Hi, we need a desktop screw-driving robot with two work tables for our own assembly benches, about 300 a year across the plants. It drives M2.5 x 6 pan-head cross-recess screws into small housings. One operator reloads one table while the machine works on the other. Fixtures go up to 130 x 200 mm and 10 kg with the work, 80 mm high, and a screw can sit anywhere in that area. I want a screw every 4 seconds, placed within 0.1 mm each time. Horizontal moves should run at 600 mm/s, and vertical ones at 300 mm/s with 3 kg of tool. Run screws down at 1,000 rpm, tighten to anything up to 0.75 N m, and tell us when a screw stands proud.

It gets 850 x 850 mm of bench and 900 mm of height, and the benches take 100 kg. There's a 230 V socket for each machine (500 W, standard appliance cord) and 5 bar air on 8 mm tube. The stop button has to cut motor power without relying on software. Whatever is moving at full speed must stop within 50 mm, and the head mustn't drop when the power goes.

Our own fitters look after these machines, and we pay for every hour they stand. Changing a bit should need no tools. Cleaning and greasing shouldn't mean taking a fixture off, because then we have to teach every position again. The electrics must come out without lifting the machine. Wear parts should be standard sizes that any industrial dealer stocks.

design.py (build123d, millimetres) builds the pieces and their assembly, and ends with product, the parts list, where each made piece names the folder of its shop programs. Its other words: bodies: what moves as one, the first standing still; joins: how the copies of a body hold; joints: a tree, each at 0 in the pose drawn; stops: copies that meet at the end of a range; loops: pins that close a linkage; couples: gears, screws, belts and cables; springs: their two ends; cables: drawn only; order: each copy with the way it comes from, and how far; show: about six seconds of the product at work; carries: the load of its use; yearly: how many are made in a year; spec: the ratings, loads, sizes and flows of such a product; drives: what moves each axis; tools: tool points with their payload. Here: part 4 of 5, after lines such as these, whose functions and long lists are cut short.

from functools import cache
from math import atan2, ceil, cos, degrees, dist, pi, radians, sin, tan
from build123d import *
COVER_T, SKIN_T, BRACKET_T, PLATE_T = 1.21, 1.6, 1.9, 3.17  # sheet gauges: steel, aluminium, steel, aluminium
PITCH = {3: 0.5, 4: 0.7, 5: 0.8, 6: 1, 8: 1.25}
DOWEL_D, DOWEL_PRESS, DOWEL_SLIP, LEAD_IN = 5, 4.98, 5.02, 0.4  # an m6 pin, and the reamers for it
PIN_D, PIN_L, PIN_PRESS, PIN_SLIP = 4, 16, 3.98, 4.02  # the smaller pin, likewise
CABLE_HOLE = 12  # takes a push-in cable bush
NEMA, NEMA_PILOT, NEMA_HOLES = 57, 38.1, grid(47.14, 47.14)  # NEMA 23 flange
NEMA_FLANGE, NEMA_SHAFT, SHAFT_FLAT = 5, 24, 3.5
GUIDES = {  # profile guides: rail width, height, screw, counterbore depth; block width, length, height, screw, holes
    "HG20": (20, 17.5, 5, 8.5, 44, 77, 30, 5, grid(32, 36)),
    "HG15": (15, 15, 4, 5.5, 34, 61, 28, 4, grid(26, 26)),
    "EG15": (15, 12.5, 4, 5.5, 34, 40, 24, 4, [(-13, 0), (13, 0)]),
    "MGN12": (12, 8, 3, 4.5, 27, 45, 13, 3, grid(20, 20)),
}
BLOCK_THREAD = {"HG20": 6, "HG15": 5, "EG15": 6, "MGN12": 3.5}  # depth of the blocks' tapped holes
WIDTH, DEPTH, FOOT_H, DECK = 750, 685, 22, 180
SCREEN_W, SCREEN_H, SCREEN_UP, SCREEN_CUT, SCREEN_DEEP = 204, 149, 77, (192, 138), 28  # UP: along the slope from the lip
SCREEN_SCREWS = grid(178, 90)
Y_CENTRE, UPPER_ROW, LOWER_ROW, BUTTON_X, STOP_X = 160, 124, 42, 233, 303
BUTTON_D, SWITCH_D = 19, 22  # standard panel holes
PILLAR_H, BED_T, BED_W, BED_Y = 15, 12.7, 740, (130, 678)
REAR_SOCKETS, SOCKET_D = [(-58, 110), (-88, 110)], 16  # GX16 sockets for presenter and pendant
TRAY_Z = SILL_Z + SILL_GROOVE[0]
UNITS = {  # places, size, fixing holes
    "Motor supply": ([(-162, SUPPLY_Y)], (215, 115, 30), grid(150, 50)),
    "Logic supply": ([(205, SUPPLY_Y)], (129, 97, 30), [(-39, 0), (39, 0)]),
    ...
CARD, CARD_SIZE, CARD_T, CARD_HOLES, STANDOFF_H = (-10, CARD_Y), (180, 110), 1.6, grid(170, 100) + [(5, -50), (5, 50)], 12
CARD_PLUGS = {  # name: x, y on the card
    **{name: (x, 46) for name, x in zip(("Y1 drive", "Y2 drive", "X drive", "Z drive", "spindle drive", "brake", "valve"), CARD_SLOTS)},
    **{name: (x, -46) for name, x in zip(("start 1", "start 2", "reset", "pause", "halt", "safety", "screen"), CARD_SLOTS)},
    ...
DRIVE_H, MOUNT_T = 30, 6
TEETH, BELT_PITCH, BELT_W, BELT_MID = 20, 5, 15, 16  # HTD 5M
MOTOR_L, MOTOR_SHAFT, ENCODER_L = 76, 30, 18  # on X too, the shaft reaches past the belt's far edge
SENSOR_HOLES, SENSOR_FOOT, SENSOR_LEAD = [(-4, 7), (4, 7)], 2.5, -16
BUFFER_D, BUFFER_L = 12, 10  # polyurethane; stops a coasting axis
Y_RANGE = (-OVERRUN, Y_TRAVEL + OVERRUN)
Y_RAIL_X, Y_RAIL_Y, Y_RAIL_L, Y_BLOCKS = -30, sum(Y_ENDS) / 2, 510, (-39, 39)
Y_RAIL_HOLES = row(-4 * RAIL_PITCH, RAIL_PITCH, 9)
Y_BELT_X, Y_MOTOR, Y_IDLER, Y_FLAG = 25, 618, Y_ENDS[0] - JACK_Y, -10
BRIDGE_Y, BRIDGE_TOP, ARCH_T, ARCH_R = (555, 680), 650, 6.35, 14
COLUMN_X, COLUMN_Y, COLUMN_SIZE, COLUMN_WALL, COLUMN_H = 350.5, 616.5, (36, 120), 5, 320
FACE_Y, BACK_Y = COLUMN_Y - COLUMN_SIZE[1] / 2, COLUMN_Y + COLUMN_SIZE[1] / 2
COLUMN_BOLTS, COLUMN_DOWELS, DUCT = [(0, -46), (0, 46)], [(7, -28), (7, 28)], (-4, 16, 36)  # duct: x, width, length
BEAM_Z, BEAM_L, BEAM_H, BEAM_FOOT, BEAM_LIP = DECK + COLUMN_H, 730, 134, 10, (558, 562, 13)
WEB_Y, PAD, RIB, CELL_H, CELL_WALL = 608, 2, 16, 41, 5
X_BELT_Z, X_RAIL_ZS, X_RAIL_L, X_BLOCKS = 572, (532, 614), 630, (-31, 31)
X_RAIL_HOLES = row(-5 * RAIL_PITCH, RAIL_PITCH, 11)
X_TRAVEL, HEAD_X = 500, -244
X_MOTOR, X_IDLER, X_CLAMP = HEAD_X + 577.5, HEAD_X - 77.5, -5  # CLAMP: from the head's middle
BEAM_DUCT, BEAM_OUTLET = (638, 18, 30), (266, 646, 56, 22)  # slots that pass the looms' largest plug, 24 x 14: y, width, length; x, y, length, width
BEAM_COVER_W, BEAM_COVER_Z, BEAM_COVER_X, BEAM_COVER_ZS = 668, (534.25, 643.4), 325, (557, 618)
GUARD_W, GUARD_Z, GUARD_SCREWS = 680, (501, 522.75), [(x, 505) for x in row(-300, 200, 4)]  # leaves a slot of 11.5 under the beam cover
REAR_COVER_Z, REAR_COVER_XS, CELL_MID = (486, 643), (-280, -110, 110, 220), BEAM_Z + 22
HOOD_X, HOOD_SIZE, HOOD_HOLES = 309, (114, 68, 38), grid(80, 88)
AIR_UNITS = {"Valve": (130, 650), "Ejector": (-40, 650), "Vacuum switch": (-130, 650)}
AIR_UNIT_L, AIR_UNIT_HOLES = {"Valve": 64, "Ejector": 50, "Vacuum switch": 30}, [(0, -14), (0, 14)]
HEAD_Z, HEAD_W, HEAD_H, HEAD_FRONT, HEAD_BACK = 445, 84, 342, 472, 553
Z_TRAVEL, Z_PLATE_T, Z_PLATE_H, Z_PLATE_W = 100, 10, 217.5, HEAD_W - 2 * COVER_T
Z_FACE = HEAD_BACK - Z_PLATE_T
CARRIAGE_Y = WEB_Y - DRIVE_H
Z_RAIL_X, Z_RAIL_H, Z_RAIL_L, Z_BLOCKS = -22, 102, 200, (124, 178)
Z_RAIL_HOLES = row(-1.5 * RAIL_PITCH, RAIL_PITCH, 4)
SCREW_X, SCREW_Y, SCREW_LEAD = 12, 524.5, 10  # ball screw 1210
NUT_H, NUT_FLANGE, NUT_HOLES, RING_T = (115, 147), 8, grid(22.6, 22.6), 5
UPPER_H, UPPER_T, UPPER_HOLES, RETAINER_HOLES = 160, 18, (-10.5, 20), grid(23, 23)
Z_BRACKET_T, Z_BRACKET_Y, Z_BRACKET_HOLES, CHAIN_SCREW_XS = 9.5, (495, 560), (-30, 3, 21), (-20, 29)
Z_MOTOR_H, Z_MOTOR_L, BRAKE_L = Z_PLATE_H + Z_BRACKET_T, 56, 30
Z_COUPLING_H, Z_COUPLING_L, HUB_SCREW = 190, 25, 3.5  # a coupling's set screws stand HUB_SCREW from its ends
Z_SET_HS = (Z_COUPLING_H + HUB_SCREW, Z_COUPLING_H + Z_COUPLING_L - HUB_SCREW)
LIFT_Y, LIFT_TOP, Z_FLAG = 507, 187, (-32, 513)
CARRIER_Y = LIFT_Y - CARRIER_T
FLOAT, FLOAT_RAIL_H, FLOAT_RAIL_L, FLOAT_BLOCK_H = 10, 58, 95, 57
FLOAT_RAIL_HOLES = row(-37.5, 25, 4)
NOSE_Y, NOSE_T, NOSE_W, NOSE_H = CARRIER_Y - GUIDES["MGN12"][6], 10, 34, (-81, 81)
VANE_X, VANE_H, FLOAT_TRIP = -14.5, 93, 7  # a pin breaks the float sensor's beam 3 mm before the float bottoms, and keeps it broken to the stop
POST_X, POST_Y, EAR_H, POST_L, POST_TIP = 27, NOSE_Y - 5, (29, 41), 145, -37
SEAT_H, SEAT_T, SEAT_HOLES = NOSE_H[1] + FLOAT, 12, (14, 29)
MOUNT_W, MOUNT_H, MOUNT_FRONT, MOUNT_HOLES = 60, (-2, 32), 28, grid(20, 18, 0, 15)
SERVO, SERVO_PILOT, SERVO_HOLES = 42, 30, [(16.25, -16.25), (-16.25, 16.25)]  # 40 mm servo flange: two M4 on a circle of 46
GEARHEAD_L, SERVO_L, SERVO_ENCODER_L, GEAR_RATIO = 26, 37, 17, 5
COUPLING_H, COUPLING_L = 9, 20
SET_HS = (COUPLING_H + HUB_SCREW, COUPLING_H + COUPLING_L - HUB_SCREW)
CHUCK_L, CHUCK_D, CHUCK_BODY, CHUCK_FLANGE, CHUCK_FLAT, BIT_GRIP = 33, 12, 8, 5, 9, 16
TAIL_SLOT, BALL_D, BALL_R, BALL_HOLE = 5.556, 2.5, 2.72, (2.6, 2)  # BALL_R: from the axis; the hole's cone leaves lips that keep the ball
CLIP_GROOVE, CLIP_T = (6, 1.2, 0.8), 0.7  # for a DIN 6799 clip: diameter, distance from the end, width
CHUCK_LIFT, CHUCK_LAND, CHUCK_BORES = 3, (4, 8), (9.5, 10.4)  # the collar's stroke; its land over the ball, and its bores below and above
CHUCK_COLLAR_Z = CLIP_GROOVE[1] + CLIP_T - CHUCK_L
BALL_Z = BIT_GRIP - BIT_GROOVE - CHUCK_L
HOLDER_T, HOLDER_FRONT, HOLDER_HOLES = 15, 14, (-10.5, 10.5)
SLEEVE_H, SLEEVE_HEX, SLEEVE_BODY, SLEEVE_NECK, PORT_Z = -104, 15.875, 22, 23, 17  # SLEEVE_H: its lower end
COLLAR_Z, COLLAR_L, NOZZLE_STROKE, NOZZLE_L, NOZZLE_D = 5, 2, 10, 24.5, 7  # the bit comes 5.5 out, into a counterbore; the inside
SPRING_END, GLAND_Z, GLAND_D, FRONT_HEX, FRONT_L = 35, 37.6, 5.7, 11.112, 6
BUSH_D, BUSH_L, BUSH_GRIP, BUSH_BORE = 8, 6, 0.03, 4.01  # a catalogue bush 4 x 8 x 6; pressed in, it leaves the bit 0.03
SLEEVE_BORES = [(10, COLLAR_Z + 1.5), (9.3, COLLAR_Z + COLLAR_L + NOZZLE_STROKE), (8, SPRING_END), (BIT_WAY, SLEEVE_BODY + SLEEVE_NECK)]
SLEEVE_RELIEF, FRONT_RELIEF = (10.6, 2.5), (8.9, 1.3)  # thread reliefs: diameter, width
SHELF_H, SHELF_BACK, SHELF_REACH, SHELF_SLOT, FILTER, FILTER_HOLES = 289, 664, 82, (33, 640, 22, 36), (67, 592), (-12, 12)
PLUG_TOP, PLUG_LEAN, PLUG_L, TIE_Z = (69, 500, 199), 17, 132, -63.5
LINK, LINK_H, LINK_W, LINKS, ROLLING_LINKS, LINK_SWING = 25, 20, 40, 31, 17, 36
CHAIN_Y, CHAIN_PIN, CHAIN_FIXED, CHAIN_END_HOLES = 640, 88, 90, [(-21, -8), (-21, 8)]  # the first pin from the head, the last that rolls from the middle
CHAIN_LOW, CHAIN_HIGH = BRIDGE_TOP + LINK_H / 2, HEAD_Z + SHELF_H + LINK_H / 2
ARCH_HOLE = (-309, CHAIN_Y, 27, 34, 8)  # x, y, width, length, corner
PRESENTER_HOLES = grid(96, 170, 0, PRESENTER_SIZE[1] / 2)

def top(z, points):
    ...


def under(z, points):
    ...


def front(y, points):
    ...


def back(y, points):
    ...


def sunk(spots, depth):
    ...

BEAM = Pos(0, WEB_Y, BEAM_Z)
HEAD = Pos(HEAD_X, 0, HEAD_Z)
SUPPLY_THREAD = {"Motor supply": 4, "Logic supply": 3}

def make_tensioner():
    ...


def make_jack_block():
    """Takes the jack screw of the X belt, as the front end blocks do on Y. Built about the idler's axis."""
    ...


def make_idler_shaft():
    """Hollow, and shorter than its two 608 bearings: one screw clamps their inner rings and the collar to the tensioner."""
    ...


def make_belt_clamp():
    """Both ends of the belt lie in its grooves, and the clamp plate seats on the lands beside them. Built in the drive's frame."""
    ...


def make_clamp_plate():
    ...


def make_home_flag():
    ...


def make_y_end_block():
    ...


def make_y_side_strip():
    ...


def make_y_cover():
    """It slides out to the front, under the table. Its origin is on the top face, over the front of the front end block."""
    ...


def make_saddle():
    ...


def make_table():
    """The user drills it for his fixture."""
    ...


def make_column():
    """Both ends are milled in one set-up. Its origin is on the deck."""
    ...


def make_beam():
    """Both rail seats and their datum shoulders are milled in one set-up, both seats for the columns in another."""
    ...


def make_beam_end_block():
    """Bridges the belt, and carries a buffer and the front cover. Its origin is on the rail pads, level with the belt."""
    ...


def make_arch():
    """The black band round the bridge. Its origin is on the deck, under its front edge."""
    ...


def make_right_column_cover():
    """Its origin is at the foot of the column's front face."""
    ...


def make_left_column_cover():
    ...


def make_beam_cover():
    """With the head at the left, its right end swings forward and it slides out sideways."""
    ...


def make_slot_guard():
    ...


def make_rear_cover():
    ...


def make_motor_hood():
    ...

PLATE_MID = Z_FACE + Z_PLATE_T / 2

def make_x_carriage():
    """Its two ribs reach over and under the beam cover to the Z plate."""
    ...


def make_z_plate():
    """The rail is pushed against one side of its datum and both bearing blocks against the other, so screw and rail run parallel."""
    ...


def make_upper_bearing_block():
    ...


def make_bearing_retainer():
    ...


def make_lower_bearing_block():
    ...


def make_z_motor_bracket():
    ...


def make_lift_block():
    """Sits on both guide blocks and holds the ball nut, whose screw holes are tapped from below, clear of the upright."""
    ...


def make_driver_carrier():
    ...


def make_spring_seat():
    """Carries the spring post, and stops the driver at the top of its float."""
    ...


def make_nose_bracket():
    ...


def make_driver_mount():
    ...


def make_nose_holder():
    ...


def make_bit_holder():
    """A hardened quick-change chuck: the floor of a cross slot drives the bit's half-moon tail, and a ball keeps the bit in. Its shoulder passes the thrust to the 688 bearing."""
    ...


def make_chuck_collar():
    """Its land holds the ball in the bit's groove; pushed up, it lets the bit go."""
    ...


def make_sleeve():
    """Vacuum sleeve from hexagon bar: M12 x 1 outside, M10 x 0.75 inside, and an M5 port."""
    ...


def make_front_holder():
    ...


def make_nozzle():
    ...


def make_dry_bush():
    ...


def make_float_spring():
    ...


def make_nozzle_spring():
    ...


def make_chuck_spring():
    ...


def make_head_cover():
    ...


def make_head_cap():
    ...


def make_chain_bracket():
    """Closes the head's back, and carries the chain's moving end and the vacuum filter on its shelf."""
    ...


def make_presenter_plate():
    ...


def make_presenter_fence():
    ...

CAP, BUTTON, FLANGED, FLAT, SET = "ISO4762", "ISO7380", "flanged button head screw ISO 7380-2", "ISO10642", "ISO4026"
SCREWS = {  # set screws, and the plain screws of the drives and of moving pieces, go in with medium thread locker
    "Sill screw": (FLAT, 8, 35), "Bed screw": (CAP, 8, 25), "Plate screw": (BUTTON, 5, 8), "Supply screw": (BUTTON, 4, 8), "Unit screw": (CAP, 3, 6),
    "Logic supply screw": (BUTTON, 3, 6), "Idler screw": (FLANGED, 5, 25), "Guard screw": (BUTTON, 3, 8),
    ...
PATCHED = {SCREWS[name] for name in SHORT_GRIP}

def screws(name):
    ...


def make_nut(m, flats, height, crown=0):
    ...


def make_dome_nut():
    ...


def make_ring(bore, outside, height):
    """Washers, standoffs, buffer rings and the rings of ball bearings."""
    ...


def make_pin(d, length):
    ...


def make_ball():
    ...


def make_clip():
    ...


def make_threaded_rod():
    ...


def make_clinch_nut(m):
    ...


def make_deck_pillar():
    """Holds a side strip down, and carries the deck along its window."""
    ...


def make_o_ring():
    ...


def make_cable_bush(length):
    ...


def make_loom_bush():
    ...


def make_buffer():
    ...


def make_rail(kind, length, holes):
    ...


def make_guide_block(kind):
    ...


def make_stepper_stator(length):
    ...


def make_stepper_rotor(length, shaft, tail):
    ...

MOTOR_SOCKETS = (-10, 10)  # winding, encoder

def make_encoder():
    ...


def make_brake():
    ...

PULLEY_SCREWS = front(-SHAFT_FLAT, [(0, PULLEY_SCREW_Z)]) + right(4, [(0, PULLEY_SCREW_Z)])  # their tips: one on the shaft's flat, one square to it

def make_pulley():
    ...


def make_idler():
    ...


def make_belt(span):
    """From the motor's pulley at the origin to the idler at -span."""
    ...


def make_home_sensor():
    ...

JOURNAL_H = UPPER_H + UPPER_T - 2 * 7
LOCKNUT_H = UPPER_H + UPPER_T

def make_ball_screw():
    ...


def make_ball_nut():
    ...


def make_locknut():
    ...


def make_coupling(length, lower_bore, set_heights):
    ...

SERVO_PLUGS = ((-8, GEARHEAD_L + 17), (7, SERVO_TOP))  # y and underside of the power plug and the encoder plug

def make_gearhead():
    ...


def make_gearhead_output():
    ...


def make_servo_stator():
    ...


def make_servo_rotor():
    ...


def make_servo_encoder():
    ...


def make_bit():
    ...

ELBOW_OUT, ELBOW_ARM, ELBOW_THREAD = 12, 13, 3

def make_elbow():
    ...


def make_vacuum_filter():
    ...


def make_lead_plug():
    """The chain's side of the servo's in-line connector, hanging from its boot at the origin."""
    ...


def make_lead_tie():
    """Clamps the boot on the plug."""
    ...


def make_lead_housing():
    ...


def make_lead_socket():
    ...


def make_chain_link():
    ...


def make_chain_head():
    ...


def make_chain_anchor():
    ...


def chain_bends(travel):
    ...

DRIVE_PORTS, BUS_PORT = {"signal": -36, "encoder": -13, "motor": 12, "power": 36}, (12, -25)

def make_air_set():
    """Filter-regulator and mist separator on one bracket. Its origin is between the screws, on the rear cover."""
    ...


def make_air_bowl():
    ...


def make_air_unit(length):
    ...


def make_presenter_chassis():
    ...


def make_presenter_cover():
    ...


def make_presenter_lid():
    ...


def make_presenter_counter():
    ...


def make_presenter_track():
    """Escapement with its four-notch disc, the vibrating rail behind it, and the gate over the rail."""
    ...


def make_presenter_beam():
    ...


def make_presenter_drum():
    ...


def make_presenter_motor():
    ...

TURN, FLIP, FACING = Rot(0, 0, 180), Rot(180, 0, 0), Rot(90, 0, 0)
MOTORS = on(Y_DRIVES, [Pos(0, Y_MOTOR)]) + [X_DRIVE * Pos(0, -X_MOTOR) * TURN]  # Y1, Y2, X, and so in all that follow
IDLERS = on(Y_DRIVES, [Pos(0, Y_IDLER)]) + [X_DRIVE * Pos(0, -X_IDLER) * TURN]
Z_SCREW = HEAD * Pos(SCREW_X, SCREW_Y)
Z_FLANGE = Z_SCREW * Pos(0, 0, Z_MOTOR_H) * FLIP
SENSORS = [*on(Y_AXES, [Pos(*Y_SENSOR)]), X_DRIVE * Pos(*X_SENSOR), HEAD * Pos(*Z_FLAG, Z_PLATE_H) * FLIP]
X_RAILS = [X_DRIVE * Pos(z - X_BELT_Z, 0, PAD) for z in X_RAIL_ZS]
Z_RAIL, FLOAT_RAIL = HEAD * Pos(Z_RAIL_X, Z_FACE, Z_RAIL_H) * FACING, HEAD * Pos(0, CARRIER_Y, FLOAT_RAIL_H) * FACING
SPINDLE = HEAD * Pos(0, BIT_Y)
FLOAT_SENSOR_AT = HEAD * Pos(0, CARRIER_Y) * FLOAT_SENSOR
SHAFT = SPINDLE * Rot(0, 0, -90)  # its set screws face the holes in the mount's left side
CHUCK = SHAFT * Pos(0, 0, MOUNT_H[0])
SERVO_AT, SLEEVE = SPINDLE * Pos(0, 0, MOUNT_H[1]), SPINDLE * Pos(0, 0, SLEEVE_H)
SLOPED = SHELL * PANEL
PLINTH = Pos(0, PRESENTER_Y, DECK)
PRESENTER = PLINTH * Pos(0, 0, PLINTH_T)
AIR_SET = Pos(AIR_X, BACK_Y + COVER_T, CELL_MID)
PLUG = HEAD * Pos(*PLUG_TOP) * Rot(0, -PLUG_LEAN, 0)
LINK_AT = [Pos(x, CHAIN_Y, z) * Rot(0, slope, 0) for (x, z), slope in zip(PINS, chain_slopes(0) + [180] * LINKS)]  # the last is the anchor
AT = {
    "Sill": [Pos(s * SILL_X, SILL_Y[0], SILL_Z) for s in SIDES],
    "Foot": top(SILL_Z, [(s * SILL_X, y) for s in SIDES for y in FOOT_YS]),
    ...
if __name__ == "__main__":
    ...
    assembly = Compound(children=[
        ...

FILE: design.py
        *[at * make_stepper_rotor(MOTOR_L, MOTOR_SHAFT, 8) for at in AT["Belt motor rotor"]],  # Belt motor rotor
        *[at * make_encoder() for at in AT["Belt motor encoder"]],  # Belt motor encoder
        *[at * make_pulley() for at in AT["Pulley"]],  # Pulley
        *[at * make_tensioner() for at in AT["Tensioner"]],  # Tensioner
        *[at * make_ring(4.3, 9, 0.8) for at in AT["Tensioner washer"]],  # Tensioner washer
        IDLERS[2] * make_jack_block(),  # Jack block-1
        *[at * make_idler_shaft() for at in AT["Idler shaft"]],  # Idler shaft
        *[at * make_idler() for at in AT["Idler"]],  # Idler
        *[at * make_ring(8, 12.5, 7) for at in AT["Idler inner ring"]],  # Idler inner ring
        *[at * make_ring(13.1, 22, 7) for at in AT["Idler outer ring"]],  # Idler outer ring
        *[at * make_belt(Y_MOTOR - Y_IDLER) for at in AT["Y belt"]],  # Y belt
        MOTORS[2] * make_belt(X_MOTOR - X_IDLER),  # X belt-1

        *[at * make_belt_clamp() for at in AT["Belt clamp"]],  # Belt clamp
        *[at * make_clamp_plate() for at in AT["Clamp plate"]],  # Clamp plate
        *[at * make_home_flag() for at in AT["Home flag"]],  # Home flag
        *[at * make_home_sensor() for at in AT["Home sensor"]],  # Home sensor
        *[at * make_cable_bush(MOUNT_T) for at in AT["Cable bush"]],  # Cable bush
        *[at * make_cable_bush(Z_BRACKET_T) for at in AT["Long cable bush"]],  # Long cable bush
        *[at * make_buffer() for at in AT["Buffer"]],  # Buffer
        *[at * make_rail("HG20", Y_RAIL_L, tuple(Y_RAIL_HOLES)) for at in AT["Y rail"]],  # Y rail
        *[at * make_guide_block("HG20") for at in AT["Y guide block"]],  # Y guide block
        *[at * make_y_end_block() for at in AT["Y end block"]],  # Y end block
        *[at * make_y_side_strip() for at in AT["Y side strip"]],  # Y side strip
        *[at * make_deck_pillar() for at in AT["Deck pillar"]],  # Deck pillar
        *[at * make_saddle() for at in AT["Saddle"]],  # Saddle
        *[at * make_y_cover() for at in AT["Y cover"]],  # Y cover
        *[at * make_table() for at in AT["Table"]],  # Table
        *[at * make_pin(DOWEL_D, 12) for at in AT["Table dowel"]],  # Table dowel
        *[at * make_pin(DOWEL_D, 40) for at in AT["Foot dowel"]],  # Foot dowel
        *[at * make_column() for at in AT["Column"]],  # Column
        *[at * make_pin(DOWEL_D, 18) for at in AT["Beam dowel"]],  # Beam dowel
        BEAM * make_beam(),  # Beam-1
        *[at * make_rail("HG15", X_RAIL_L, tuple(X_RAIL_HOLES)) for at in AT["X rail"]],  # X rail
        *[at * make_guide_block("HG15") for at in AT["X guide block"]],  # X guide block
        *[at * make_beam_end_block() for at in AT["Beam end block"]],  # Beam end block
        Pos(0, BRIDGE_Y[0], DECK) * make_arch(),  # Arch-1
        Pos(*ARCH_HOLE[:2], BRIDGE_TOP - ARCH_T) * FLIP * make_loom_bush(),  # Loom bush-1
        Pos(COLUMN_X, FACE_Y, DECK) * make_right_column_cover(),  # Right column cover-1
        Pos(-COLUMN_X, FACE_Y, DECK) * make_left_column_cover(),  # Left column cover-1
        Pos(0, FACE_Y, BEAM_COVER_Z[0]) * make_beam_cover(),  # Beam cover-1
        Pos(0, BEAM_LIP[0], GUARD_Z[0]) * make_slot_guard(),  # Slot guard-1
        Pos(0, BACK_Y, REAR_COVER_Z[0]) * make_rear_cover(),  # Rear cover-1
        Pos(HOOD_X, BACK_Y + COVER_T, X_BELT_Z) * make_motor_hood(),  # Motor hood-1
        *[at * make_clinch_nut(3) for at in AT["Hood nut"]],  # Hood nut
        AIR_SET * make_air_set(),  # Air set-1
        *[at * make_air_bowl() for at in AT["Air bowl"]],  # Air bowl
        AT["Valve"][0] * make_air_unit(AIR_UNIT_L["Valve"]),  # Valve-1
        AT["Ejector"][0] * make_air_unit(AIR_UNIT_L["Ejector"]),  # Ejector-1
        AT["Vacuum switch"][0] * make_air_unit(AIR_UNIT_L["Vacuum switch"]),  # Vacuum switch-1
        HEAD * Pos(0, CARRIAGE_Y) * make_x_carriage(),  # X carriage-1
        *[at * make_pin(DOWEL_D, 18) for at in AT["Z plate dowel"]],  # Z plate dowel
        HEAD * Pos(0, Z_FACE) * make_z_plate(),  # Z plate-1
        Z_RAIL * make_rail("EG15", Z_RAIL_L, tuple(Z_RAIL_HOLES)),  # Z rail-1
        *[at * make_guide_block("EG15") for at in AT["Z guide block"]],  # Z guide block
        Z_SCREW * make_ball_screw(),  # Ball screw-1
        Z_SCREW * Pos(0, 0, NUT_H[1]) * make_ball_nut(),  # Ball nut-1
        Z_SCREW * Pos(0, 0, UPPER_H) * make_upper_bearing_block(),  # Upper bearing block-1
        *[at * make_ring(8, 12.5, 7) for at in AT["Thrust inner ring"]],  # Thrust inner ring
        *[at * make_ring(13.1, 22, 7) for at in AT["Thrust outer ring"]],  # Thrust outer ring
        Z_SCREW * Pos(0, 0, LOCKNUT_H) * make_bearing_retainer(),  # Bearing retainer-1
        Z_SCREW * Pos(0, 0, LOCKNUT_H) * make_locknut(),  # Locknut-1
        Z_SCREW * make_lower_bearing_block(),  # Lower bearing block-1
        Z_SCREW * make_ring(6, 10.2, 6),  # Tail inner ring-1
        Z_SCREW * make_ring(10.8, 19, 6),  # Tail outer ring-1
        *[at * make_ring(13, 23, RING_T) for at in AT["Z buffer"]],  # Z buffer
        Z_SCREW * Pos(0, 0, Z_COUPLING_H) * make_coupling(Z_COUPLING_L, 6, tuple(h - Z_COUPLING_H for h in Z_SET_HS)),  # Z coupling-1
        Z_SCREW * Pos(0, 0, Z_PLATE_H) * make_z_motor_bracket(),  # Z motor bracket-1
        HEAD * Pos(SCREW_X, PLATE_MID, Z_PLATE_H - PIN_L / 2) * make_pin(PIN_D, PIN_L),  # Z bracket dowel-1
        Z_FLANGE * make_stepper_stator(Z_MOTOR_L),  # Z motor-1
        Z_FLANGE * TURN * make_stepper_rotor(Z_MOTOR_L, NEMA_SHAFT, BRAKE_L + 8),  # Z motor rotor-1
        Z_FLANGE * Pos(0, 0, -Z_MOTOR_L) * make_brake(),  # Z brake-1
        Z_FLANGE * Pos(0, 0, -Z_MOTOR_L - BRAKE_L) * make_encoder(),  # Z encoder-1
        HEAD * Pos(0, LIFT_Y) * make_lift_block(),  # Lift block-1
        HEAD * Pos(0, CARRIER_Y) * make_driver_carrier(),  # Driver carrier-1
        FLOAT_RAIL * make_rail("MGN12", FLOAT_RAIL_L, tuple(FLOAT_RAIL_HOLES)),  # Float rail-1
        FLOAT_RAIL * Pos(0, FLOAT_BLOCK_H - FLOAT_RAIL_H) * make_guide_block("MGN12"),  # Float block-1
        HEAD * Pos(0, CARRIER_Y, SEAT_H) * make_spring_seat(),  # Spring seat-1
        HEAD * Pos(POST_X, POST_Y, POST_TIP + POST_L) * make_threaded_rod(),  # Spring post-1
        HEAD * Pos(POST_X, POST_Y, SEAT_H + SEAT_T) * make_nut(4, 7, 3.2),  # Post locknut-1
        HEAD * Pos(POST_X, POST_Y, EAR_H[0]) * FLIP * make_nut(4, 7, 3.2, 5),  # Stop nut-1
        HEAD * Pos(POST_X, POST_Y, POST_TIP + 4.8) * FLIP * make_dome_nut(),  # Post knob-1
        HEAD * Pos(POST_X, POST_Y, EAR_H[1]) * make_float_spring(),  # Float spring-1
        HEAD * Pos(0, NOSE_Y) * make_nose_bracket(),  # Nose bracket-1
        HEAD * back(NOSE_Y - NOSE_T, [(VANE_X, VANE_H)])[0] * make_pin(PIN_D, PIN_L),  # Float vane-1
        FLOAT_SENSOR_AT * make_home_sensor(),  # Float sensor-1
        SPINDLE * Pos(0, 0, MOUNT_H[0]) * make_driver_mount(),  # Driver mount-1
        SPINDLE * Pos(0, 0, MOUNT_H[0]) * make_ring(8, 10.6, 5),  # Spindle inner ring-1
        SPINDLE * Pos(0, 0, MOUNT_H[0]) * make_ring(11.1, 16, 5),  # Spindle outer ring-1
        SERVO_AT * make_gearhead(),  # Gearhead-1
        SHAFT * Pos(0, 0, MOUNT_H[1]) * make_gearhead_output(),  # Gearhead output-1
        SERVO_AT * make_servo_stator(),  # Servo stator-1
        SERVO_AT * make_servo_rotor(),  # Servo rotor-1
        SERVO_AT * make_servo_encoder(),  # Servo encoder-1
        SHAFT * Pos(0, 0, COUPLING_H) * make_coupling(COUPLING_L, 8, tuple(h - COUPLING_H for h in SET_HS)),  # Spindle coupling-1
        CHUCK * make_bit_holder(),  # Bit holder-1
        CHUCK * Pos(0, 0, BIT_GRIP - CHUCK_L) * make_bit(),  # Bit-1
        CHUCK * Pos(0, BALL_R, BALL_Z) * make_ball(),  # Chuck ball-1
        CHUCK * Pos(0, 0, CHUCK_COLLAR_Z) * make_chuck_collar(),  # Chuck collar-1
        CHUCK * Pos(0, 0, CHUCK_COLLAR_Z + CHUCK_LAND[1]) * make_chuck_spring(),  # Chuck spring-1
        CHUCK * Pos(0, 0, CHUCK_COLLAR_Z - CLIP_T) * Rot(0, 0, 180) * make_clip(),  # Chuck clip-1
        SPINDLE * Pos(0, 0, NOSE_H[0]) * make_nose_holder(),  # Nose holder-1
        SLEEVE * make_sleeve(),  # Sleeve-1
        SPINDLE * Pos(0, 0, NOSE_H[0] + HOLDER_T) * make_nut(12, 18, 6),  # Height nut-1
        SLEEVE * Pos(0, 0, GLAND_Z + 0.7) * make_o_ring(),  # Seal ring-1
        SLEEVE * Pos(0, 0, SLEEVE_BODY + SLEEVE_NECK - BUSH_L) * make_dry_bush(),  # Dry bush-1
        SLEEVE * Pos(0, 0, COLLAR_Z + COLLAR_L) * make_nozzle_spring(),  # Nozzle spring-1
        SLEEVE * Pos(0, 0, COLLAR_Z) * make_nozzle(),  # Nozzle-1
        SLEEVE * make_front_holder(),  # Front holder-1
        SLEEVE * front(-SLEEVE_HEX / 2, [(0, PORT_Z)])[0] * Rot(0, 0, 90) * make_elbow(),  # Elbow-1
        HEAD * Pos(0, HEAD_FRONT) * make_head_cover(),  # Head cover-1
        HEAD * Pos(0, HEAD_FRONT, HEAD_H) * make_head_cap(),  # Head cap-1
        HEAD * Pos(0, Z_BRACKET_Y[1]) * make_chain_bracket(),  # Chain bracket-1
        *[at * make_clinch_nut(3) for at in AT["Shelf nut"]],  # Shelf nut
        HEAD * Pos(*FILTER, SHELF_H - PLATE_T) * make_vacuum_filter(),  # Vacuum filter-1
        PLUG * make_lead_plug(),  # Lead plug-1
        PLUG * Pos(0, 0, TIE_Z) * make_lead_tie(),  # Lead tie-1
        PLUG * make_lead_housing(),  # Lead housing-1
        PLUG * make_lead_socket(),  # Lead socket-1
        Pos(HEAD_X + CHAIN_PIN, CHAIN_Y, CHAIN_HIGH) * make_chain_head(),  # Chain head-1
        *[at * make_chain_link() for at in AT["Chain link"]],  # Chain link
        LINK_AT[LINKS] * make_chain_anchor(),  # Chain anchor-1
        PLINTH * make_presenter_plate(),  # Presenter plate-1
        *[at * make_presenter_fence() for at in AT["Presenter fence"]],  # Presenter fence
        PRESENTER * make_presenter_chassis(),  # Presenter chassis-1
        PRESENTER * make_presenter_cover(),  # Presenter cover-1
        PRESENTER * make_presenter_lid(),  # Presenter lid-1
        PRESENTER * make_presenter_counter(),  # Presenter counter-1
        PRESENTER * make_presenter_track(),  # Presenter track-1
        *[at * make_presenter_beam() for at in AT["Presenter beam"]],  # Presenter beam
        PRESENTER * make_presenter_drum(),  # Presenter drum-1
        *[at * make_presenter_motor() for at in AT["Presenter motor"]],  # Presenter motor
        *screws("Sill screw"),  # Sill screw
        *screws("Bed screw"),  # Bed screw
        *screws("Plate screw"),  # Plate screw
        *screws("Supply screw"),  # Supply screw
        *screws("Logic supply screw"),  # Logic supply screw
        *screws("Unit screw"),  # Unit screw
        *screws("Card screw"),  # Card screw
        *screws("Pan screw"),  # Pan screw
        *screws("Rim screw"),  # Rim screw
        *screws("Rear panel screw"),  # Rear panel screw
        *screws("Fan screw"),  # Fan screw
        *screws("Inlet screw"),  # Inlet screw
        *screws("Screen screw"),  # Screen screw
        *screws("Y rail screw"),  # Y rail screw
        *screws("Bracket screw"),  # Bracket screw
        *screws("Motor screw"),  # Motor screw
        *screws("Pulley screw"),  # Pulley screw
        *screws("Tensioner screw"),  # Tensioner screw
        *screws("Jack screw"),  # Jack screw
        *screws("Jack block screw"),  # Jack block screw
        *screws("Sensor screw"),  # Sensor screw
        *screws("Flag screw"),  # Flag screw
        *screws("Belt screw"),  # Belt screw
        *screws("Clamp screw"),  # Clamp screw
        *screws("Y end screw"),  # Y end screw
        *screws("Idler screw"),  # Idler screw
        *screws("Guard screw"),  # Guard screw
        *screws("Saddle screw"),  # Saddle screw
        *screws("Table screw"),  # Table screw
        *screws("Y cover screw"),  # Y cover screw
        *screws("Column screw"),  # Column screw
        *screws("Beam screw"),  # Beam screw
        *screws("X rail screw"),  # X rail screw
        *screws("Beam end screw"),  # Beam end screw
        *screws("Carriage screw"),  # Carriage screw
        *screws("Arch screw"),  # Arch screw
        *screws("Column cover screw"),  # Column cover screw
        *screws("Beam cover screw"),  # Beam cover screw
        *screws("Rear cover screw"),  # Rear cover screw
        *screws("Hood screw"),  # Hood screw
        *screws("Air set screw"),  # Air set screw
        *screws("Air unit screw"),  # Air unit screw
        *screws("Z plate screw"),  # Z plate screw
        *screws("Z rail screw"),  # Z rail screw
        *screws("Bearing block screw"),  # Bearing block screw
        *screws("Retainer screw"),  # Retainer screw
        *screws("Z bracket screw"),  # Z bracket screw
        *screws("Z coupling screw"),  # Z coupling screw
        *screws("Nut screw"),  # Nut screw
        *screws("Lift screw"),  # Lift screw
        *screws("Carrier screw"),  # Carrier screw
        *screws("Float rail screw"),  # Float rail screw
        *screws("Seat screw"),  # Seat screw
        *screws("Nose bracket screw"),  # Nose bracket screw
        *screws("Mount screw"),  # Mount screw
        *screws("Holder screw"),  # Holder screw
        *screws("Servo screw"),  # Servo screw
        *screws("Spindle coupling screw"),  # Spindle coupling screw
        *screws("Float sensor screw"),  # Float sensor screw
        *screws("Head cover screw"),  # Head cover screw
        *screws("Chain bracket screw"),  # Chain bracket screw
        *screws("Chain screw"),  # Chain screw
        *screws("Filter screw"),  # Filter screw
        *screws("Presenter screw"),  # Presenter screw
        *screws("Fence screw"),  # Fence screw
        *screws("Presenter plate screw"),  # Presenter plate screw
    ])


# ---------------------------------------------------------------- the product
def copies(*names):
    return [f"{name}-{k + 1}" for name in names for k in range(len(AT.get(name, [name])))]


def share(k, sets, *names):
    """The copies that belong to the k-th of several like assemblies."""
    return [copy for name in names for copy in copies(name)[len(AT[name]) // sets * k:][: len(AT[name]) // sets]]


def pairs(names, hosts, how):
    """Joins the copies to their hosts, which share them evenly."""
    return [[copy, hosts[k * len(hosts) // len(names)], how] for k, copy in enumerate(names)]


def xyz(v):
    return [round(c, 3) + 0.0 for c in Vector(v.position if isinstance(v, Location) else v)]


def thread(d, start, end, male=False, pitch=None):
    return {"male": male, "d": d, "pitch": pitch or PITCH[d], "from": xyz(start), "to": xyz(end)}


def tapped(spots, m, depth):
    return [thread(m, spot, spot * Pos(0, 0, -depth)) for spot in spots]


def bought(name, finish=None, grams=None, threads=None, material=None, **more):
    words = {"bought": name, "finish": finish, "grams": grams, "threads": threads, "material": material, **more}
    return {word: value for word, value in words.items() if value}


AL, AL_SHEET, AL_EXTRUDED, STEEL, STAINLESS = "aluminium 6061-T6", "aluminium 5052-H32", "aluminium 6063-T6", "steel DC01", "stainless steel 303"
WHITE, BLACK, BLACK_PLASTIC, SILVER, ZINC = "#e9e9ec paint", "#17171b paint", "#1b1b1f plastic", "aluminium", "zinc steel"
ANODISED = "#17171b anodised"
MADE = {
    (AL_SHEET, WHITE): ["Base shell", "Bottom pan", "Rear panel", "Chain bracket", "Corner rib", "Y cover", "Beam cover"],
    (AL_SHEET, SILVER): ["Electrical plate"],
    (STEEL, WHITE): ["Y side strip", "Left column cover", "Right column cover", "Head cover"],
    (STEEL, BLACK): ["Rear cover", "Motor hood", "Slot guard"],
    (STEEL, ZINC): ["Clamp plate", "Home flag", "Bearing retainer"],
    (AL_SHEET, BLACK): ["Arch"],
    (AL_EXTRUDED, ANODISED): ["Beam"],
    (AL_EXTRUDED, SILVER): ["Column", "Sill"],
    (AL, ANODISED): ["Table", "Saddle", "X carriage", "Beam end block"],
    (AL, SILVER): ["Post", "Bed", "Riser", "Deck spacer", "Motor bracket", "Tensioner", "Jack block", "Belt clamp", "Y end block",
                   "Z plate", "Upper bearing block", "Lower bearing block", "Z motor bracket", "Lift block", "Driver carrier", "Spring seat", "Nose bracket", "Driver mount",
                   "Nose holder", "Presenter plate", "Presenter fence"],
    (STAINLESS, "stainless steel"): ["Idler shaft", "Sleeve", "Nozzle"],
    ("stainless steel 420", "stainless steel"): ["Bit holder", "Chuck collar"],
    ("brass C360", "chrome"): ["Front holder"],
    ("acetal (POM)", BLACK_PLASTIC): ["Head cap"],
    ("spring steel", "blackened steel"): ["Float spring", "Nozzle spring", "Chuck spring"],
    ("FR4", "green plastic"): ["Motion card"],
}
PIECES = {name: {"folder": name.lower().replace(" ", "_"), "material": material, "finish": finish} for (material, finish), names in MADE.items() for name in names}
PIECES["Sleeve"]["threads"] = [thread(12, (0, 0, SLEEVE_BODY + SLEEVE_RELIEF[1]), (0, 0, SLEEVE_BODY + SLEEVE_NECK), True, 1), thread(10, (0, 0, 0), (0, 0, SLEEVE_BORES[0][1]), pitch=0.75)]
PIECES["Front holder"]["threads"] = [thread(10, (0, 0, FRONT_RELIEF[1]), (0, 0, COLLAR_Z), True, 0.75)]
PIECES["Nose holder"]["threads"] = [thread(12, (0, 0, 0), (0, 0, HOLDER_T), pitch=1)]

BELT_MOTOR = "closed-loop stepper motor NEMA 23, 2 N m, 4.2 A, 1000-line encoder, shaft 8 x 30"
Z_MOTOR = "closed-loop stepper motor NEMA 23, 1.2 N m, 4 A, 1000-line encoder, 24 V power-off brake"
SERVO_MOTOR = "servo motor 40 mm, 48 V 50 W, 0.16 N m, with encoder and 5:1 planetary gearbox"
BALL_SCREW, ANGULAR = "ball screw 1210 with flanged nut, ends and flange machined to drawing", "angular-contact ball bearing 708, 8 x 22 x 7"
PRESENTER_UNIT, TOUCH_SCREEN = "rotary screw presenter with counter, 24 V 10 W", "7 inch touch screen, 24 V 7 W, RS-232"
START, STOP, KEYED = "push button 19 mm with green ring, 24 V", "emergency stop button 22 mm, 2 NC", "key switch 22 mm, 24 V, with two keys"
AIR_SET_UNIT, LEAD_PLUG, CHAIN = "air filter-regulator with mist separator, 1 MPa", "in-line connector, 15 poles, latched", f"drag chain 15 x 30, R 38, {LINKS} links, both ends with tie combs"


def panel_thread(d, length, pitch):
    return [thread(d, (0, 0, 0), (0, 0, -length), True, pitch)]


def panel_nut(d, height, pitch):
    return bought(f"panel nut M{d}x{pitch}", "chrome", threads=[thread(d, (0, 0, 0), (0, 0, height), pitch=pitch)], material="brass")


def guide_block(name, kind, grams):
    high, m, holes = GUIDES[kind][6:]
    return bought(f"linear guide block {name}", "steel", grams, tapped(top(high, holes), m, BLOCK_THREAD[kind]))


def coupling(name, heights, foot):
    return bought(f"flexible shaft coupling 19 mm, {name}", SILVER, 16, tapped(front(-9.5, [(0, h - foot) for h in heights]), 4, 5.5))


def supply(name, rating, grams):
    return bought(f"enclosed power supply 230 V to {rating}", SILVER, grams, tapped(under(0, UNITS[name][2]), SUPPLY_THREAD[name], 6.5))


def screw(name):
    standard, m, length = SCREWS[name]
    patch = " with thread lock patch" if SCREWS[name] in PATCHED else ""
    return bought(f"{standard} M{m}x{length}{patch}", "stainless steel" if standard == BUTTON and name != "Guard screw" else "blackened steel")


PIECES |= {name: screw(name) for name in SCREWS}
PIECES["Idler screw"]["threads"] = [thread(5, (0, 0, 0), (0, 0, -SCREWS["Idler screw"][2]), True)]
PIECES |= {
    "Foot": bought("rubber foot 36 x 23 with M8 stud", "black rubber", 35, [thread(8, (0, 0, 0), (0, 0, 16), True)]),
    "Standoff": bought(f"STANDOFF M3x{STANDOFF_H}"), "Earth stud": bought("STUD M4x12"), "Earth nut": bought("ISO4032 M4"),
    "Earth tag": bought("serrated ring terminal M4", "brass", material="copper"), "Earth washer": bought("toothed lock washer DIN 6797 for M4", ZINC, material="spring steel"),
    "Earth bar": bought("earth terminal bar, 8 ways", "brass", 55),
    "Motor supply": supply("Motor supply", "48 V, 7.3 A, 350 W", 760),
    "Logic supply": supply("Logic supply", "24 V, 4.5 A, 100 W", 340),
    "Mains filter": bought("mains filter 250 V 6 A", ZINC, 110),
    "Stepper drive": bought("closed-loop stepper drive 48 V, 5.6 A peak", BLACK_PLASTIC, 230),
    "Spindle drive": bought("servo drive 48 V, 6 A peak, torque and speed set and read over RS-485", BLACK_PLASTIC, 230),
    "Safety relay": bought("two-channel safety relay 24 V, with instant and 0.2 s delayed contacts, reset and feedback loop", "#e2c21a plastic", 160),
    "Contactor": bought("contactor 24 V coil, 9 A at 230 V, with mirror contact", "grey plastic", 220),
    "Terminal strip": bought("terminal strip, 12 ways, 20 A", "grey plastic", 60),
    "Fan": bought("fan 80 mm, 24 V 2 W", BLACK_PLASTIC, 80), "Fan nut": bought("ISO4032 M4"),
    "Mains inlet": bought("mains inlet IEC 60320 C14 with two-pole switch and 5 A fuse", BLACK_PLASTIC, 45),
    "Inlet nut": bought("ISO4032 M3"),
    "Socket": bought("panel socket GX16, 6 poles", "chrome", 15, panel_thread(SOCKET_D, 8, 1)), "Socket nut": panel_nut(SOCKET_D, 3, 1),
    "Pan nut": bought("CLINCH M4"), "Rear panel nut": bought("CLINCH M4"), "Hood nut": bought("CLINCH M3"), "Shelf nut": bought("CLINCH M3"),
    "Screen": bought(TOUCH_SCREEN, "#38383d plastic", 480, tapped(under(-SCREEN_DEEP, SCREEN_SCREWS), 4, 11)),
    "Screen glass": bought(TOUCH_SCREEN, "#667085 plastic", 60),
    "Screen clamp": bought("panel clamp for a touch screen", ZINC, 8),
    "Start button": bought(START, "chrome", 22, panel_thread(BUTTON_D, 18, 1)), "Start lamp": bought(START, "#21b44c plastic", 1),
    "Button": bought("push button 19 mm, 24 V", "stainless steel", 22, panel_thread(BUTTON_D, 18, 1)), "Button nut": panel_nut(BUTTON_D, 3.5, 1),
    "Stop button": bought(STOP, "chrome", 45, panel_thread(SWITCH_D, 18, 1)), "Stop mushroom": bought(STOP, "#c3161f plastic", 8),
    "Key switch": bought(KEYED, "chrome", 45, panel_thread(SWITCH_D, 14, 1)), "Key": bought(KEYED, "#6fb59c plastic", 6), "Spare key": bought(KEYED, "chrome"),
    "Switch nut": panel_nut(SWITCH_D, 4, 1),
    "Belt motor": bought(BELT_MOTOR, BLACK, 720), "Belt motor rotor": bought(BELT_MOTOR, "steel", 310), "Belt motor encoder": bought(BELT_MOTOR, BLACK_PLASTIC, 50),
    "Pulley": bought("timing pulley HTD 5M, 20 teeth, for a 15 mm belt, bore 8", SILVER, 32, tapped(sunk(PULLEY_SCREWS, -9), 4, 9)),
    "Idler": bought("toothed idler pulley HTD 5M, 20 teeth, for a 15 mm belt, bore 22", SILVER, 18),
    "Tensioner washer": bought("ISO7089 M4"),
    "Idler inner ring": bought("BEARING 608"), "Idler outer ring": bought("BEARING 608"),
    "Y belt": bought("timing belt HTD 5M, 15 wide, 970 long", "black rubber", 55, material="rubber"),
    "X belt": bought("timing belt HTD 5M, 15 wide, 1410 long", "black rubber", 80, material="rubber"),
    "Deck pillar": bought(f"hexagon pillar M4 x {PILLAR_H} with stud", ZINC, 4, [thread(4, (0, 0, 0), (0, 0, -8), True)]),
    **{name: bought("slot photo sensor 24 V, NPN, with lead", BLACK_PLASTIC, 3) for name in ("Home sensor", "Float sensor")},
    "Buffer": bought(f"polyurethane rubber buffer {BUFFER_D} x {BUFFER_L}, 90 Shore A, with M4 stud", "black rubber", 3, [thread(4, (0, 0, 0), (0, 0, -8), True)]),
    **{name: bought(f"push-in cable bush {CABLE_HOLE} x {length}", BLACK_PLASTIC, material="PA6") for name, length in (("Cable bush", MOUNT_T), ("Long cable bush", Z_BRACKET_T))},
    "Loom bush": bought("oval push-in cable bush 27 x 34", BLACK_PLASTIC, material="PA6"),
    "Z buffer": bought("buffer ring 23 x 13 x 5", "black rubber", material="rubber"),
    "Y rail": bought(f"linear guide rail HGR20, {Y_RAIL_L} long", "steel", 1130), "Y guide block": guide_block("HGH20CA", "HG20", 300),
    "X rail": bought(f"linear guide rail HGR15, {X_RAIL_L} long, black", "blackened steel", 915), "X guide block": guide_block("HGH15CA", "HG15", 180),
    "Z rail": bought(f"linear guide rail EGR15U, {Z_RAIL_L} long", "steel", 250), "Z guide block": guide_block("EGH15SA", "EG15", 90),
    "Float rail": bought(f"linear guide rail MGNR12, {FLOAT_RAIL_L} long", "steel", 62), "Float block": guide_block("MGN12H", "MGN12", 54),
    "Table dowel": bought("ISO2338 5x12"), "Foot dowel": bought("ISO2338 5x40"), "Beam dowel": bought("ISO2338 5x18"), "Z plate dowel": bought("ISO2338 5x18"),
    **{name: bought(f"ISO2338 {PIN_D}x{PIN_L}") for name in ("Z bracket dowel", "Float vane")},
    "Air set": bought(AIR_SET_UNIT, BLACK, 330), "Air bowl": bought(AIR_SET_UNIT, BLACK_PLASTIC, 25),
    "Valve": bought("solenoid valve 3/2, 24 V 2.5 W, 6 mm fittings", SILVER, 90),
    "Ejector": bought("vacuum ejector, 0.7 mm nozzle, 6 mm fittings", SILVER, 45),
    "Vacuum switch": bought("in-line vacuum switch 24 V, 6 mm fittings", "grey plastic", 30),
    "Ball screw": bought(BALL_SCREW, "steel", 150, [thread(8, (0, 0, LOCKNUT_H), (0, 0, LOCKNUT_H + 9), True, 1)]), "Ball nut": bought(BALL_SCREW, "steel", 125),
    "Thrust inner ring": bought(ANGULAR, "steel", 4), "Thrust outer ring": bought(ANGULAR, "steel", 8),
    "Tail inner ring": bought("BEARING 626"), "Tail outer ring": bought("BEARING 626"),
    "Spindle inner ring": bought("BEARING 688"), "Spindle outer ring": bought("BEARING 688"),
    "Locknut": bought("self-locking bearing locknut M8x1", "blackened steel", 4, [thread(8, (0, 0, 0), (0, 0, 7), pitch=1)]),
    "Z coupling": coupling("bores 6 and 8", Z_SET_HS, Z_COUPLING_H), "Spindle coupling": coupling("bores 8", SET_HS, COUPLING_H),
    "Z motor": bought(Z_MOTOR, BLACK, 480), "Z motor rotor": bought(Z_MOTOR, "steel", 220), "Z brake": bought(Z_MOTOR, BLACK, 260), "Z encoder": bought(Z_MOTOR, BLACK_PLASTIC, 50),
    "Spring post": bought(f"ROD M4x{POST_L}", "blackened steel"), "Post locknut": bought("ISO4032 M4"), "Stop nut": bought("ISO10511 M4"), "Post knob": bought("DIN1587 M4"),
    "Gearhead": bought(SERVO_MOTOR, BLACK, 150), "Gearhead output": bought(SERVO_MOTOR, "steel", 55),
    "Servo stator": bought(SERVO_MOTOR, BLACK, 220), "Servo rotor": bought(SERVO_MOTOR, "steel", 55), "Servo encoder": bought(SERVO_MOTOR, "#47474d plastic", 35),
    "Bit": bought("screwdriver bit PH1, 4 mm round shank with half-moon tail, 100 long, necked to 3 x 34", "steel", 9),
    "Chuck ball": bought(f"BALL {BALL_D}"), "Chuck clip": bought(f"DIN6799 {CLIP_GROOVE[0]}"),
    "Height nut": bought("ISO4035 M12x1"), "Seal ring": bought("ORING 4x1"),
    "Dry bush": bought("self-lubricating sintered bronze bush 4 x 8 x 6", "brass", 1.4),
    "Elbow": bought("push-in elbow M5 for 6 mm tube", "#6f72c0 plastic", 5, [thread(5, (0, 0, 0), (0, 0, -ELBOW_THREAD), True)]),
    "Vacuum filter": bought("vacuum filter, 6 mm fittings", "#cfd0d2 plastic", 18, tapped(top(0, [(0, y) for y in FILTER_HOLES]), 3, 5)),
    "Lead plug": bought(LEAD_PLUG, BLACK_PLASTIC, 22), "Lead housing": bought(LEAD_PLUG, "#d9d9d6 plastic", 8), "Lead socket": bought(LEAD_PLUG, BLACK_PLASTIC, 8),
    "Lead tie": bought("cable tie 3 x 100", "#e6e6e2 plastic", material="PA6"),
    **{name: bought(CHAIN, BLACK_PLASTIC, material="PA6") for name in ("Chain head", "Chain link", "Chain anchor")},
    "Presenter chassis": bought(PRESENTER_UNIT, BLACK, 1320, tapped(under(0, PRESENTER_HOLES), 4, 9)),
    **{name: bought(PRESENTER_UNIT, finish, grams) for name, finish, grams in (
        ("Presenter cover", "stainless steel", 240), ("Presenter lid", "#55565a paint", 90), ("Presenter counter", "#4a62b8 plastic", 15),
        ("Presenter track", "steel", 420), ("Presenter beam", BLACK_PLASTIC, 5), ("Presenter drum", SILVER, 220), ("Presenter motor", "steel", 90))},
}

# ---------------------------------------------------------------- axes
AXES = ("Y1", "Y2", "X")
BELTS, RIDERS = ("Y belt-1", "Y belt-2", "X belt-1"), ("table 1", "table 2", "carriage")
ROLLING = [f"link {k + 1}" for k in range(ROLLING_LINKS)]
X_RANGE = (-HEAD_X - X_TRAVEL / 2, -HEAD_X + X_TRAVEL / 2)
BODIES = {"frame": ["Base shell-1"]}
for k, (axis, rider) in enumerate(zip(AXES, RIDERS)):
    BODIES[rider] = share(k, 3, "Belt clamp", "Clamp plate", "Belt screw", "Clamp screw") + share(k, 4, "Home flag", "Flag screw")
    BODIES[f"{axis} rotor"] = share(k, 3, "Belt motor rotor", "Pulley", "Pulley screw")
    BODIES[f"{axis} idler"] = share(k, 3, "Idler", "Idler outer ring")
for k, rider in enumerate(RIDERS[:2]):
    BODIES[rider] += share(k, 2, "Saddle", "Y guide block", "Saddle screw", "Table", "Table dowel", "Table screw")
BODIES["carriage"] += copies(
    "X carriage", "X guide block", "Carriage screw", "Z plate dowel", "Z plate", "Z plate screw", "Z rail", "Z rail screw", "Upper bearing block", "Lower bearing block",
    "Bearing block screw", "Thrust outer ring", "Tail outer ring", "Bearing retainer", "Retainer screw", "Z buffer", "Z motor bracket", "Z bracket dowel", "Z bracket screw", "Z motor", "Z brake",
    "Z encoder", "Head cover", "Head cap", "Head cover screw", "Chain bracket", "Chain bracket screw", "Shelf nut", "Chain head", "Vacuum filter", "Filter screw",
) + share(3, 4, "Motor screw", "Home sensor", "Sensor screw") + share(0, 2, "Chain screw") + ["Long cable bush-3"]
BODIES |= {
    "Z rotor": copies("Ball screw", "Thrust inner ring", "Tail inner ring", "Locknut", "Z coupling", "Z coupling screw", "Z motor rotor"),
    "lift": copies("Lift block", "Z guide block", "Lift screw", "Ball nut", "Nut screw", "Driver carrier", "Carrier screw", "Float rail", "Float rail screw", "Spring seat",
                   "Seat screw", "Spring post", "Post locknut", "Stop nut", "Post knob", "Float spring", "Float sensor", "Float sensor screw") + share(3, 4, "Home flag", "Flag screw"),
    "driver": copies("Nose bracket", "Float vane", "Float block", "Nose bracket screw", "Driver mount", "Mount screw", "Spindle outer ring", "Gearhead", "Servo stator", "Servo encoder",
                     "Servo screw", "Nose holder", "Holder screw", "Sleeve", "Height nut", "Seal ring", "Dry bush", "Front holder", "Elbow", "Nozzle spring"),
    "bit": copies("Bit holder", "Gearhead output", "Spindle coupling", "Spindle coupling screw", "Spindle inner ring", "Bit", "Chuck ball", "Chuck spring", "Chuck clip"),
    "collar": ["Chuck collar-1"],
    "servo rotor": ["Servo rotor-1"],
    "nozzle": ["Nozzle-1"],
    "connector": copies("Lead plug", "Lead tie", "Lead housing", "Lead socket"),
    **{link: [copy] for link, copy in zip(ROLLING, copies("Chain link"))},
}


def joint(name, kind, parent, child, at, axis, span=None, **more):
    return {"name": name, "type": kind, "on": parent, "moves": child, "at": xyz(at), "axis": xyz(axis), **({"range": list(span)} if span else {}), **more}


def normal(at):
    return xyz(Plane(at).z_dir)


X, Y, Z = Vector(1, 0, 0), Vector(0, 1, 0), Vector(0, 0, 1)
CHAIN_BENDS = chain_bends(0)

JOINTS = [
    *[joint(axis, "slide", "frame", rider, at, Y, Y_RANGE) for axis, rider, at in zip(AXES, RIDERS, AT["Y rail"])],
    joint("X", "slide", "frame", "carriage", X_RAILS[0], X, X_RANGE),
    joint("Z", "slide", "carriage", "lift", Z_RAIL, -Z, (0, Z_TRAVEL)),
    joint("float", "slide", "lift", "driver", FLOAT_RAIL, Z, (0, FLOAT)),
    joint("spindle", "hinge", "driver", "bit", SPINDLE, -Z),
    joint("nozzle", "slide", "driver", "nozzle", SLEEVE, Z, (0, NOZZLE_STROKE)),
    joint("collar", "slide", "bit", "collar", CHUCK * Pos(0, 0, BALL_Z), Z, (0, CHUCK_LIFT)),
    *[joint(f"{axis} rotor", "hinge", "frame", f"{axis} rotor", at, normal(at)) for axis, at in zip(AXES, MOTORS)],
    *[joint(f"{axis} idler", "hinge", "frame", f"{axis} idler", at * Pos(0, 0, BELT_MID), normal(at)) for axis, at in zip(AXES, IDLERS)],
    joint("Z rotor", "hinge", "carriage", "Z rotor", Z_SCREW * Pos(0, 0, JOURNAL_H), Z),
    joint("servo rotor", "hinge", "driver", "servo rotor", SERVO_AT * Pos(0, 0, GEARHEAD_L), -Z),
    joint("connector", "ball", "carriage", "connector", PLUG, normal(PLUG), slack=True),  # it hangs on the spindle's leads
    *[joint(link, "hinge", parent, link, at, Y, (round(-bend, 3), round(LINK_SWING - bend, 3)), limp=True) for link, parent, at, bend in zip(ROLLING, ["carriage"] + ROLLING, LINK_AT, CHAIN_BENDS)],
]
PULLEY_TURN = 360 / (TEETH * BELT_PITCH)  # degrees a millimetre
COUPLES = [
    *[{"follows": f"{axis} rotor", "drive": axis, "ratio": way * PULLEY_TURN, "between": [f"Pulley-{k + 1}", f"Belt clamp-{k + 1}"], "belt": BELTS[k]} for k, (axis, way) in enumerate(zip(AXES, (1, 1, -1)))],
    *[{"follows": f"{axis} idler", "drive": f"{axis} rotor", "between": [f"Idler-{k + 1}", f"Pulley-{k + 1}"], "belt": BELTS[k]} for k, axis in enumerate(AXES)],
    {"follows": "Z rotor", "drive": "Z", "ratio": 360 / SCREW_LEAD, "between": ["Ball screw-1", "Ball nut-1"], "unit": True},
    {"follows": "servo rotor", "drive": "spindle", "ratio": GEAR_RATIO, "between": ["Servo rotor-1", "Gearhead output-1"], "unit": True},
]
STOPS = [
    *[{"joint": axis, "at": at, "between": [f"Saddle-{k + 1}", buffer]} for k, axis in enumerate(AXES[:2]) for at, buffer in zip(Y_RANGE, share(k, 3, "Buffer"))],
    *[{"joint": "X", "at": at, "between": ["X carriage-1", buffer]} for at, buffer in zip(X_RANGE, share(2, 3, "Buffer"))],
    {"joint": "Z", "at": 0, "between": ["Ball nut-1", "Z buffer-2"]}, {"joint": "Z", "at": Z_TRAVEL, "between": ["Ball nut-1", "Z buffer-1"]},
    {"joint": "float", "at": 0, "between": ["Nose bracket-1", "Stop nut-1"]}, {"joint": "float", "at": FLOAT, "between": ["Nose bracket-1", "Spring seat-1"]},
    {"joint": "nozzle", "at": 0, "between": ["Nozzle-1", "Front holder-1"]}, {"joint": "nozzle", "at": NOZZLE_STROKE, "between": ["Nozzle-1", "Sleeve-1"]},
    {"joint": "collar", "at": 0, "between": ["Chuck collar-1", "Chuck clip-1"]}, {"joint": "collar", "at": CHUCK_LIFT, "between": ["Chuck collar-1", "Bit holder-1"]},
]
JOINS = [
    *pairs(copies("Corner rib"), ["Base shell-1"], "weld"),  # TIG, through each front seam into its rib
    # Standoffs, studs and sheet nuts are self-clinching, and the cable bushes have barbs: all are drawn at their holes' size
    *pairs(copies("Standoff"), ["Electrical plate-1"], "press"),
    *pairs(copies("Earth stud"), copies("Electrical plate", "Rear panel", "Bottom pan", "Base shell"), "press"),
    *pairs(copies("Pan nut"), ["Bottom pan-1"], "press"),
    *pairs(copies("Rear panel nut"), ["Rear panel-1"], "press"),
    *pairs(copies("Hood nut"), ["Rear cover-1"], "press"),
    *pairs(copies("Shelf nut"), ["Chain bracket-1"], "press"),
    *pairs(copies("Idler outer ring"), copies("Idler"), "press"),
    *pairs(copies("Table dowel"), copies("Saddle"), "press"),
    *pairs(copies("Foot dowel"), copies("Column"), "press"),
    *pairs(copies("Beam dowel"), copies("Column"), "press"),
    *pairs(copies("Z plate dowel"), ["X carriage-1"], "press"),
    *pairs(copies("Z buffer"), ["Lower bearing block-1", "Upper bearing block-1"], "glue"),
    ["Tail inner ring-1", "Ball screw-1", "press"], ["Z bracket dowel-1", "Z plate-1", "press"], ["Float vane-1", "Nose bracket-1", "press"],
    ["Spindle outer ring-1", "Driver mount-1", "press"], ["Spindle inner ring-1", "Bit holder-1", "press"],
    *pairs(copies("Cable bush", "Long cable bush"), ["Beam-1", "Rear cover-1", "Bed-1", "Bed-1", "Z motor bracket-1"], "press"),
    ["Loom bush-1", "Arch-1", "press"], ["Dry bush-1", "Sleeve-1", "press"], ["Lead tie-1", "Lead plug-1", "tie"],
]


# ---------------------------------------------------------------- cables and tubes
def route(d, corners, body="frame"):
    """Straight runs between the corners, with bends of three diameters' radius."""
    points = [Vector(xyz(p)) for p in corners]
    ways = [(b - a).normalized() for a, b in zip(points, points[1:])]
    marks = [(points[0], ways[0])]
    for p, before, after in zip(points[1:], ways, ways[1:]):
        reach = 3.05 * d * tan(radians(before.get_angle(after)) / 2)
        marks += [(p - before * reach, before), (p + after * reach, after)]
    marks.append((points[-1], ways[-1]))
    return [[body, xyz(p), xyz(way)] for k, (p, way) in enumerate(marks) if k == 0 or (p - marks[k - 1][0]).length > 0.5]


def cable(d, finish, *runs):
    return {"d": d, "finish": finish, "through": [mark for run in runs for mark in run]}


def level(point, z):
    return Vector(*xyz(point)[:2], z)


def wire(d, finish, start, z, *rest):
    """Up from one terminal to the height z, across by the given corners, and down to the other terminal."""
    *corners, end = rest
    return cable(d, finish, route(d, [start, level(start, z), *[(x, y, z) for x, y in corners], level(end, z), end]))


def terminal(name, x, y, k=0):
    wide, _, high = UNITS[name][1]
    return (AT[name][k] * (Pos(8 - wide / 2, y, high - 10) if "supply" in name else Pos(x, y, high))).position


def drive_port(k, port):
    return terminal("Stepper drive", 0, DRIVE_PORTS[port], k) if k < 4 else terminal("Spindle drive", 0, DRIVE_PORTS[port])


def plug(name):
    return Vector(CARD[0] + CARD_PLUGS[name][0], CARD[1] + CARD_PLUGS[name][1], TRAY_Z + STANDOFF_H + CARD_T)


def from_panel(d, spot, deep, z, *rest):
    """From the back of a switch on the sloped panel to a terminal."""
    *corners, end = rest
    tail = SLOPED * Pos(*spot, -deep - 2.5 * d - 1)
    away = Vector(-25 * (spot[0] == STOP_X), 22)  # clear of the post
    rise = [] if abs(tail.position.Z - z) < 12 else [tail.position + away, level(tail.position + away * 2 + Y * 20, z)]
    return cable(d, GREY, route(d, [SLOPED * Pos(*spot, -deep), tail, *rise, *[(x, y, z) for x, y in corners], level(end, z), end]))


def from_rear(d, finish, spot, deep, *corners):
    start = Vector(spot[0], DEPTH - deep, FOOT_H + spot[1])
    return cable(d, finish, route(d, [start, start - Y * 5 * d, *corners]))


def earth_lead(way, z, end, *corners):
    """From its own terminal of the earth bar, under the Y2 motor at the height z, by the given corners to its own stud or terminal."""
    start = terminal("Earth bar", 0, 10 * way - 35)
    return cable(CORE_D, EARTH, route(CORE_D, [start, level(start, z), *[(*corner, z)[:3] for corner in corners], end]))


def from_sensor(k):
    return [SENSORS[k] * Pos(0, -3, 3), SENSORS[k] * Pos(0, SENSOR_LEAD, 3), SENSORS[k] * Pos(0, SENSOR_LEAD, -26)]


def motor_socket(encoder, lead, reach):
    x = MOTOR_SOCKETS[lead == "encoder"]
    return [encoder * Pos(x, -NEMA / 2, -ENCODER_L / 2), encoder * Pos(x, -NEMA / 2 - reach, -ENCODER_L / 2)]


BROWN, BLUE, EARTH, RED, DARK, GREY, CLEAR_TUBE = "#6b4226 plastic", "#2a55b8 plastic", "#8fbf2a plastic", "#b8231f plastic", "black rubber", "grey plastic", "clear"
LEAD_D = {"motor": 5.5, "encoder": 4.5}
CORE_D, SIGNAL_D, SENSOR_D, TUBE_D = 2.5, 3.5, 2.5, 6
LOOM_Z = 138.5  # the looms run above the drives
LOOM_YS = (BEAM_DUCT[0] - 8, BEAM_DUCT[0] + 8, BEAM_DUCT[0])  # bundles of up to three leads, in the beam's slots
CELL_Z, UNIT_Z = BEAM_Z + 27.5, BEAM_Z + CELL_H + 19


def up_column(side, bundle, place, end, z, *corners):
    """From a terminal in the base, up inside a column, to its place in the beam's slot."""
    x = side * (COLUMN_X + DUCT[0]) + 3.6 * cos(radians(120 * place))
    y = LOOM_YS[bundle] + 3.6 * sin(radians(120 * place))
    duct_y = y - BEAM_DUCT[0] + COLUMN_Y
    return [end, level(end, z), *[(u, v, z) for u, v in corners], (x, 560 - 9 * place, z), (x, duct_y, z), (x, duct_y, DECK + 40), (x, y, BEAM_Z - 40)]


def to_outlet(corners, dx, dy):
    """On along the beam's cell, and up out of it."""
    outlet = Vector(BEAM_OUTLET[0] - 14 + dx, BEAM_OUTLET[1] + dy)
    return [*corners, level(corners[-1], CELL_Z), level(outlet, CELL_Z), level(outlet, CELL_Z + 36)]


def through_chain(d, corners, lane, lift, *onward):
    """Up through the arch, along the drag chain link by link, and on by the given corners of the carriage."""
    mouth = [(ARCH_HOLE[0] - 2 - lift, CHAIN_Y + lane, z) for z in (BRIDGE_TOP - 30, CHAIN_LOW - lift)]
    fixed = route(d, [*corners, *mouth, (CHAIN_FIXED - LINK / 2, CHAIN_Y + lane, CHAIN_LOW - lift)])
    rolling = [[link, xyz(at * Pos(LINK / 2, lane, lift)), xyz(-Plane(at).x_dir)] for link, at in zip(ROLLING, LINK_AT)][::-1]
    start = (HEAD_X + CHAIN_PIN - 12, CHAIN_Y + lane, CHAIN_HIGH + lift)
    return fixed + rolling + route(d, [start, (onward[0], *start[1:]), *onward[1:]], "carriage")


def left_loom(bundle, place, end, z, *corners):
    run = up_column(-1, bundle, place, end, z, *corners)
    return [*run, level(run[-1], BEAM_Z + CELL_H + 18)]


def to_z_motor(lead, place, lane):
    socket, corner = (Vector(xyz(p)) for p in motor_socket(Z_FLANGE * Pos(0, 0, -Z_MOTOR_L - BRAKE_L), lead, 12))
    corners = left_loom(0, place, drive_port(3, lead), LOOM_Z + place)
    return cable(LEAD_D[lead], DARK, through_chain(LEAD_D[lead], corners, lane, 0, socket.X, level(corner + Y * 40, CHAIN_HIGH), corner, socket))


def to_servo(lead, d, place, lane, side):
    x = HEAD_X + SHELF_SLOT[0] + 4
    onward = [(x, CHAIN_Y + lane, 690 - side * 3), (x + 14 + 3 * side, 560, 690 - side * 3), PLUG * Pos(0, 2.4 * side, 42), PLUG * Pos(0, 2.4 * side, 8)]
    boot = route(d, [PLUG * Pos(0, 2.4 * side, 0), PLUG * Pos(0, 2.4 * side, -60)], "connector")
    return cable(d, DARK, through_chain(d, left_loom(1, place, drive_port(4, lead), LOOM_Z + place), lane, 0, x, *onward), boot)


def servo_loop(k, d, low):
    """From the in-line connector, through a hanging loop, up into one of the servo's plugs."""
    y, z = SERVO_PLUGS[k]
    end = SERVO_AT * Pos(SERVO / 2 + 9, y + (2, -10)[k], z + 2 * k)
    return cable(d, DARK, [["connector", xyz(PLUG * Pos(5 - 5 * k, 0, -PLUG_L)), normal(PLUG * FLIP)], ["carriage", xyz(HEAD * Pos(*low)), xyz((-X - Y * 0.5).normalized())], ["driver", xyz(end), xyz((Z - X * 0.3).normalized())]])


def air_port(name, side):
    return Vector(AIR_UNITS[name][0] + side * (AIR_UNIT_L[name] / 2 + 8), AIR_UNITS[name][1], UNIT_Z)
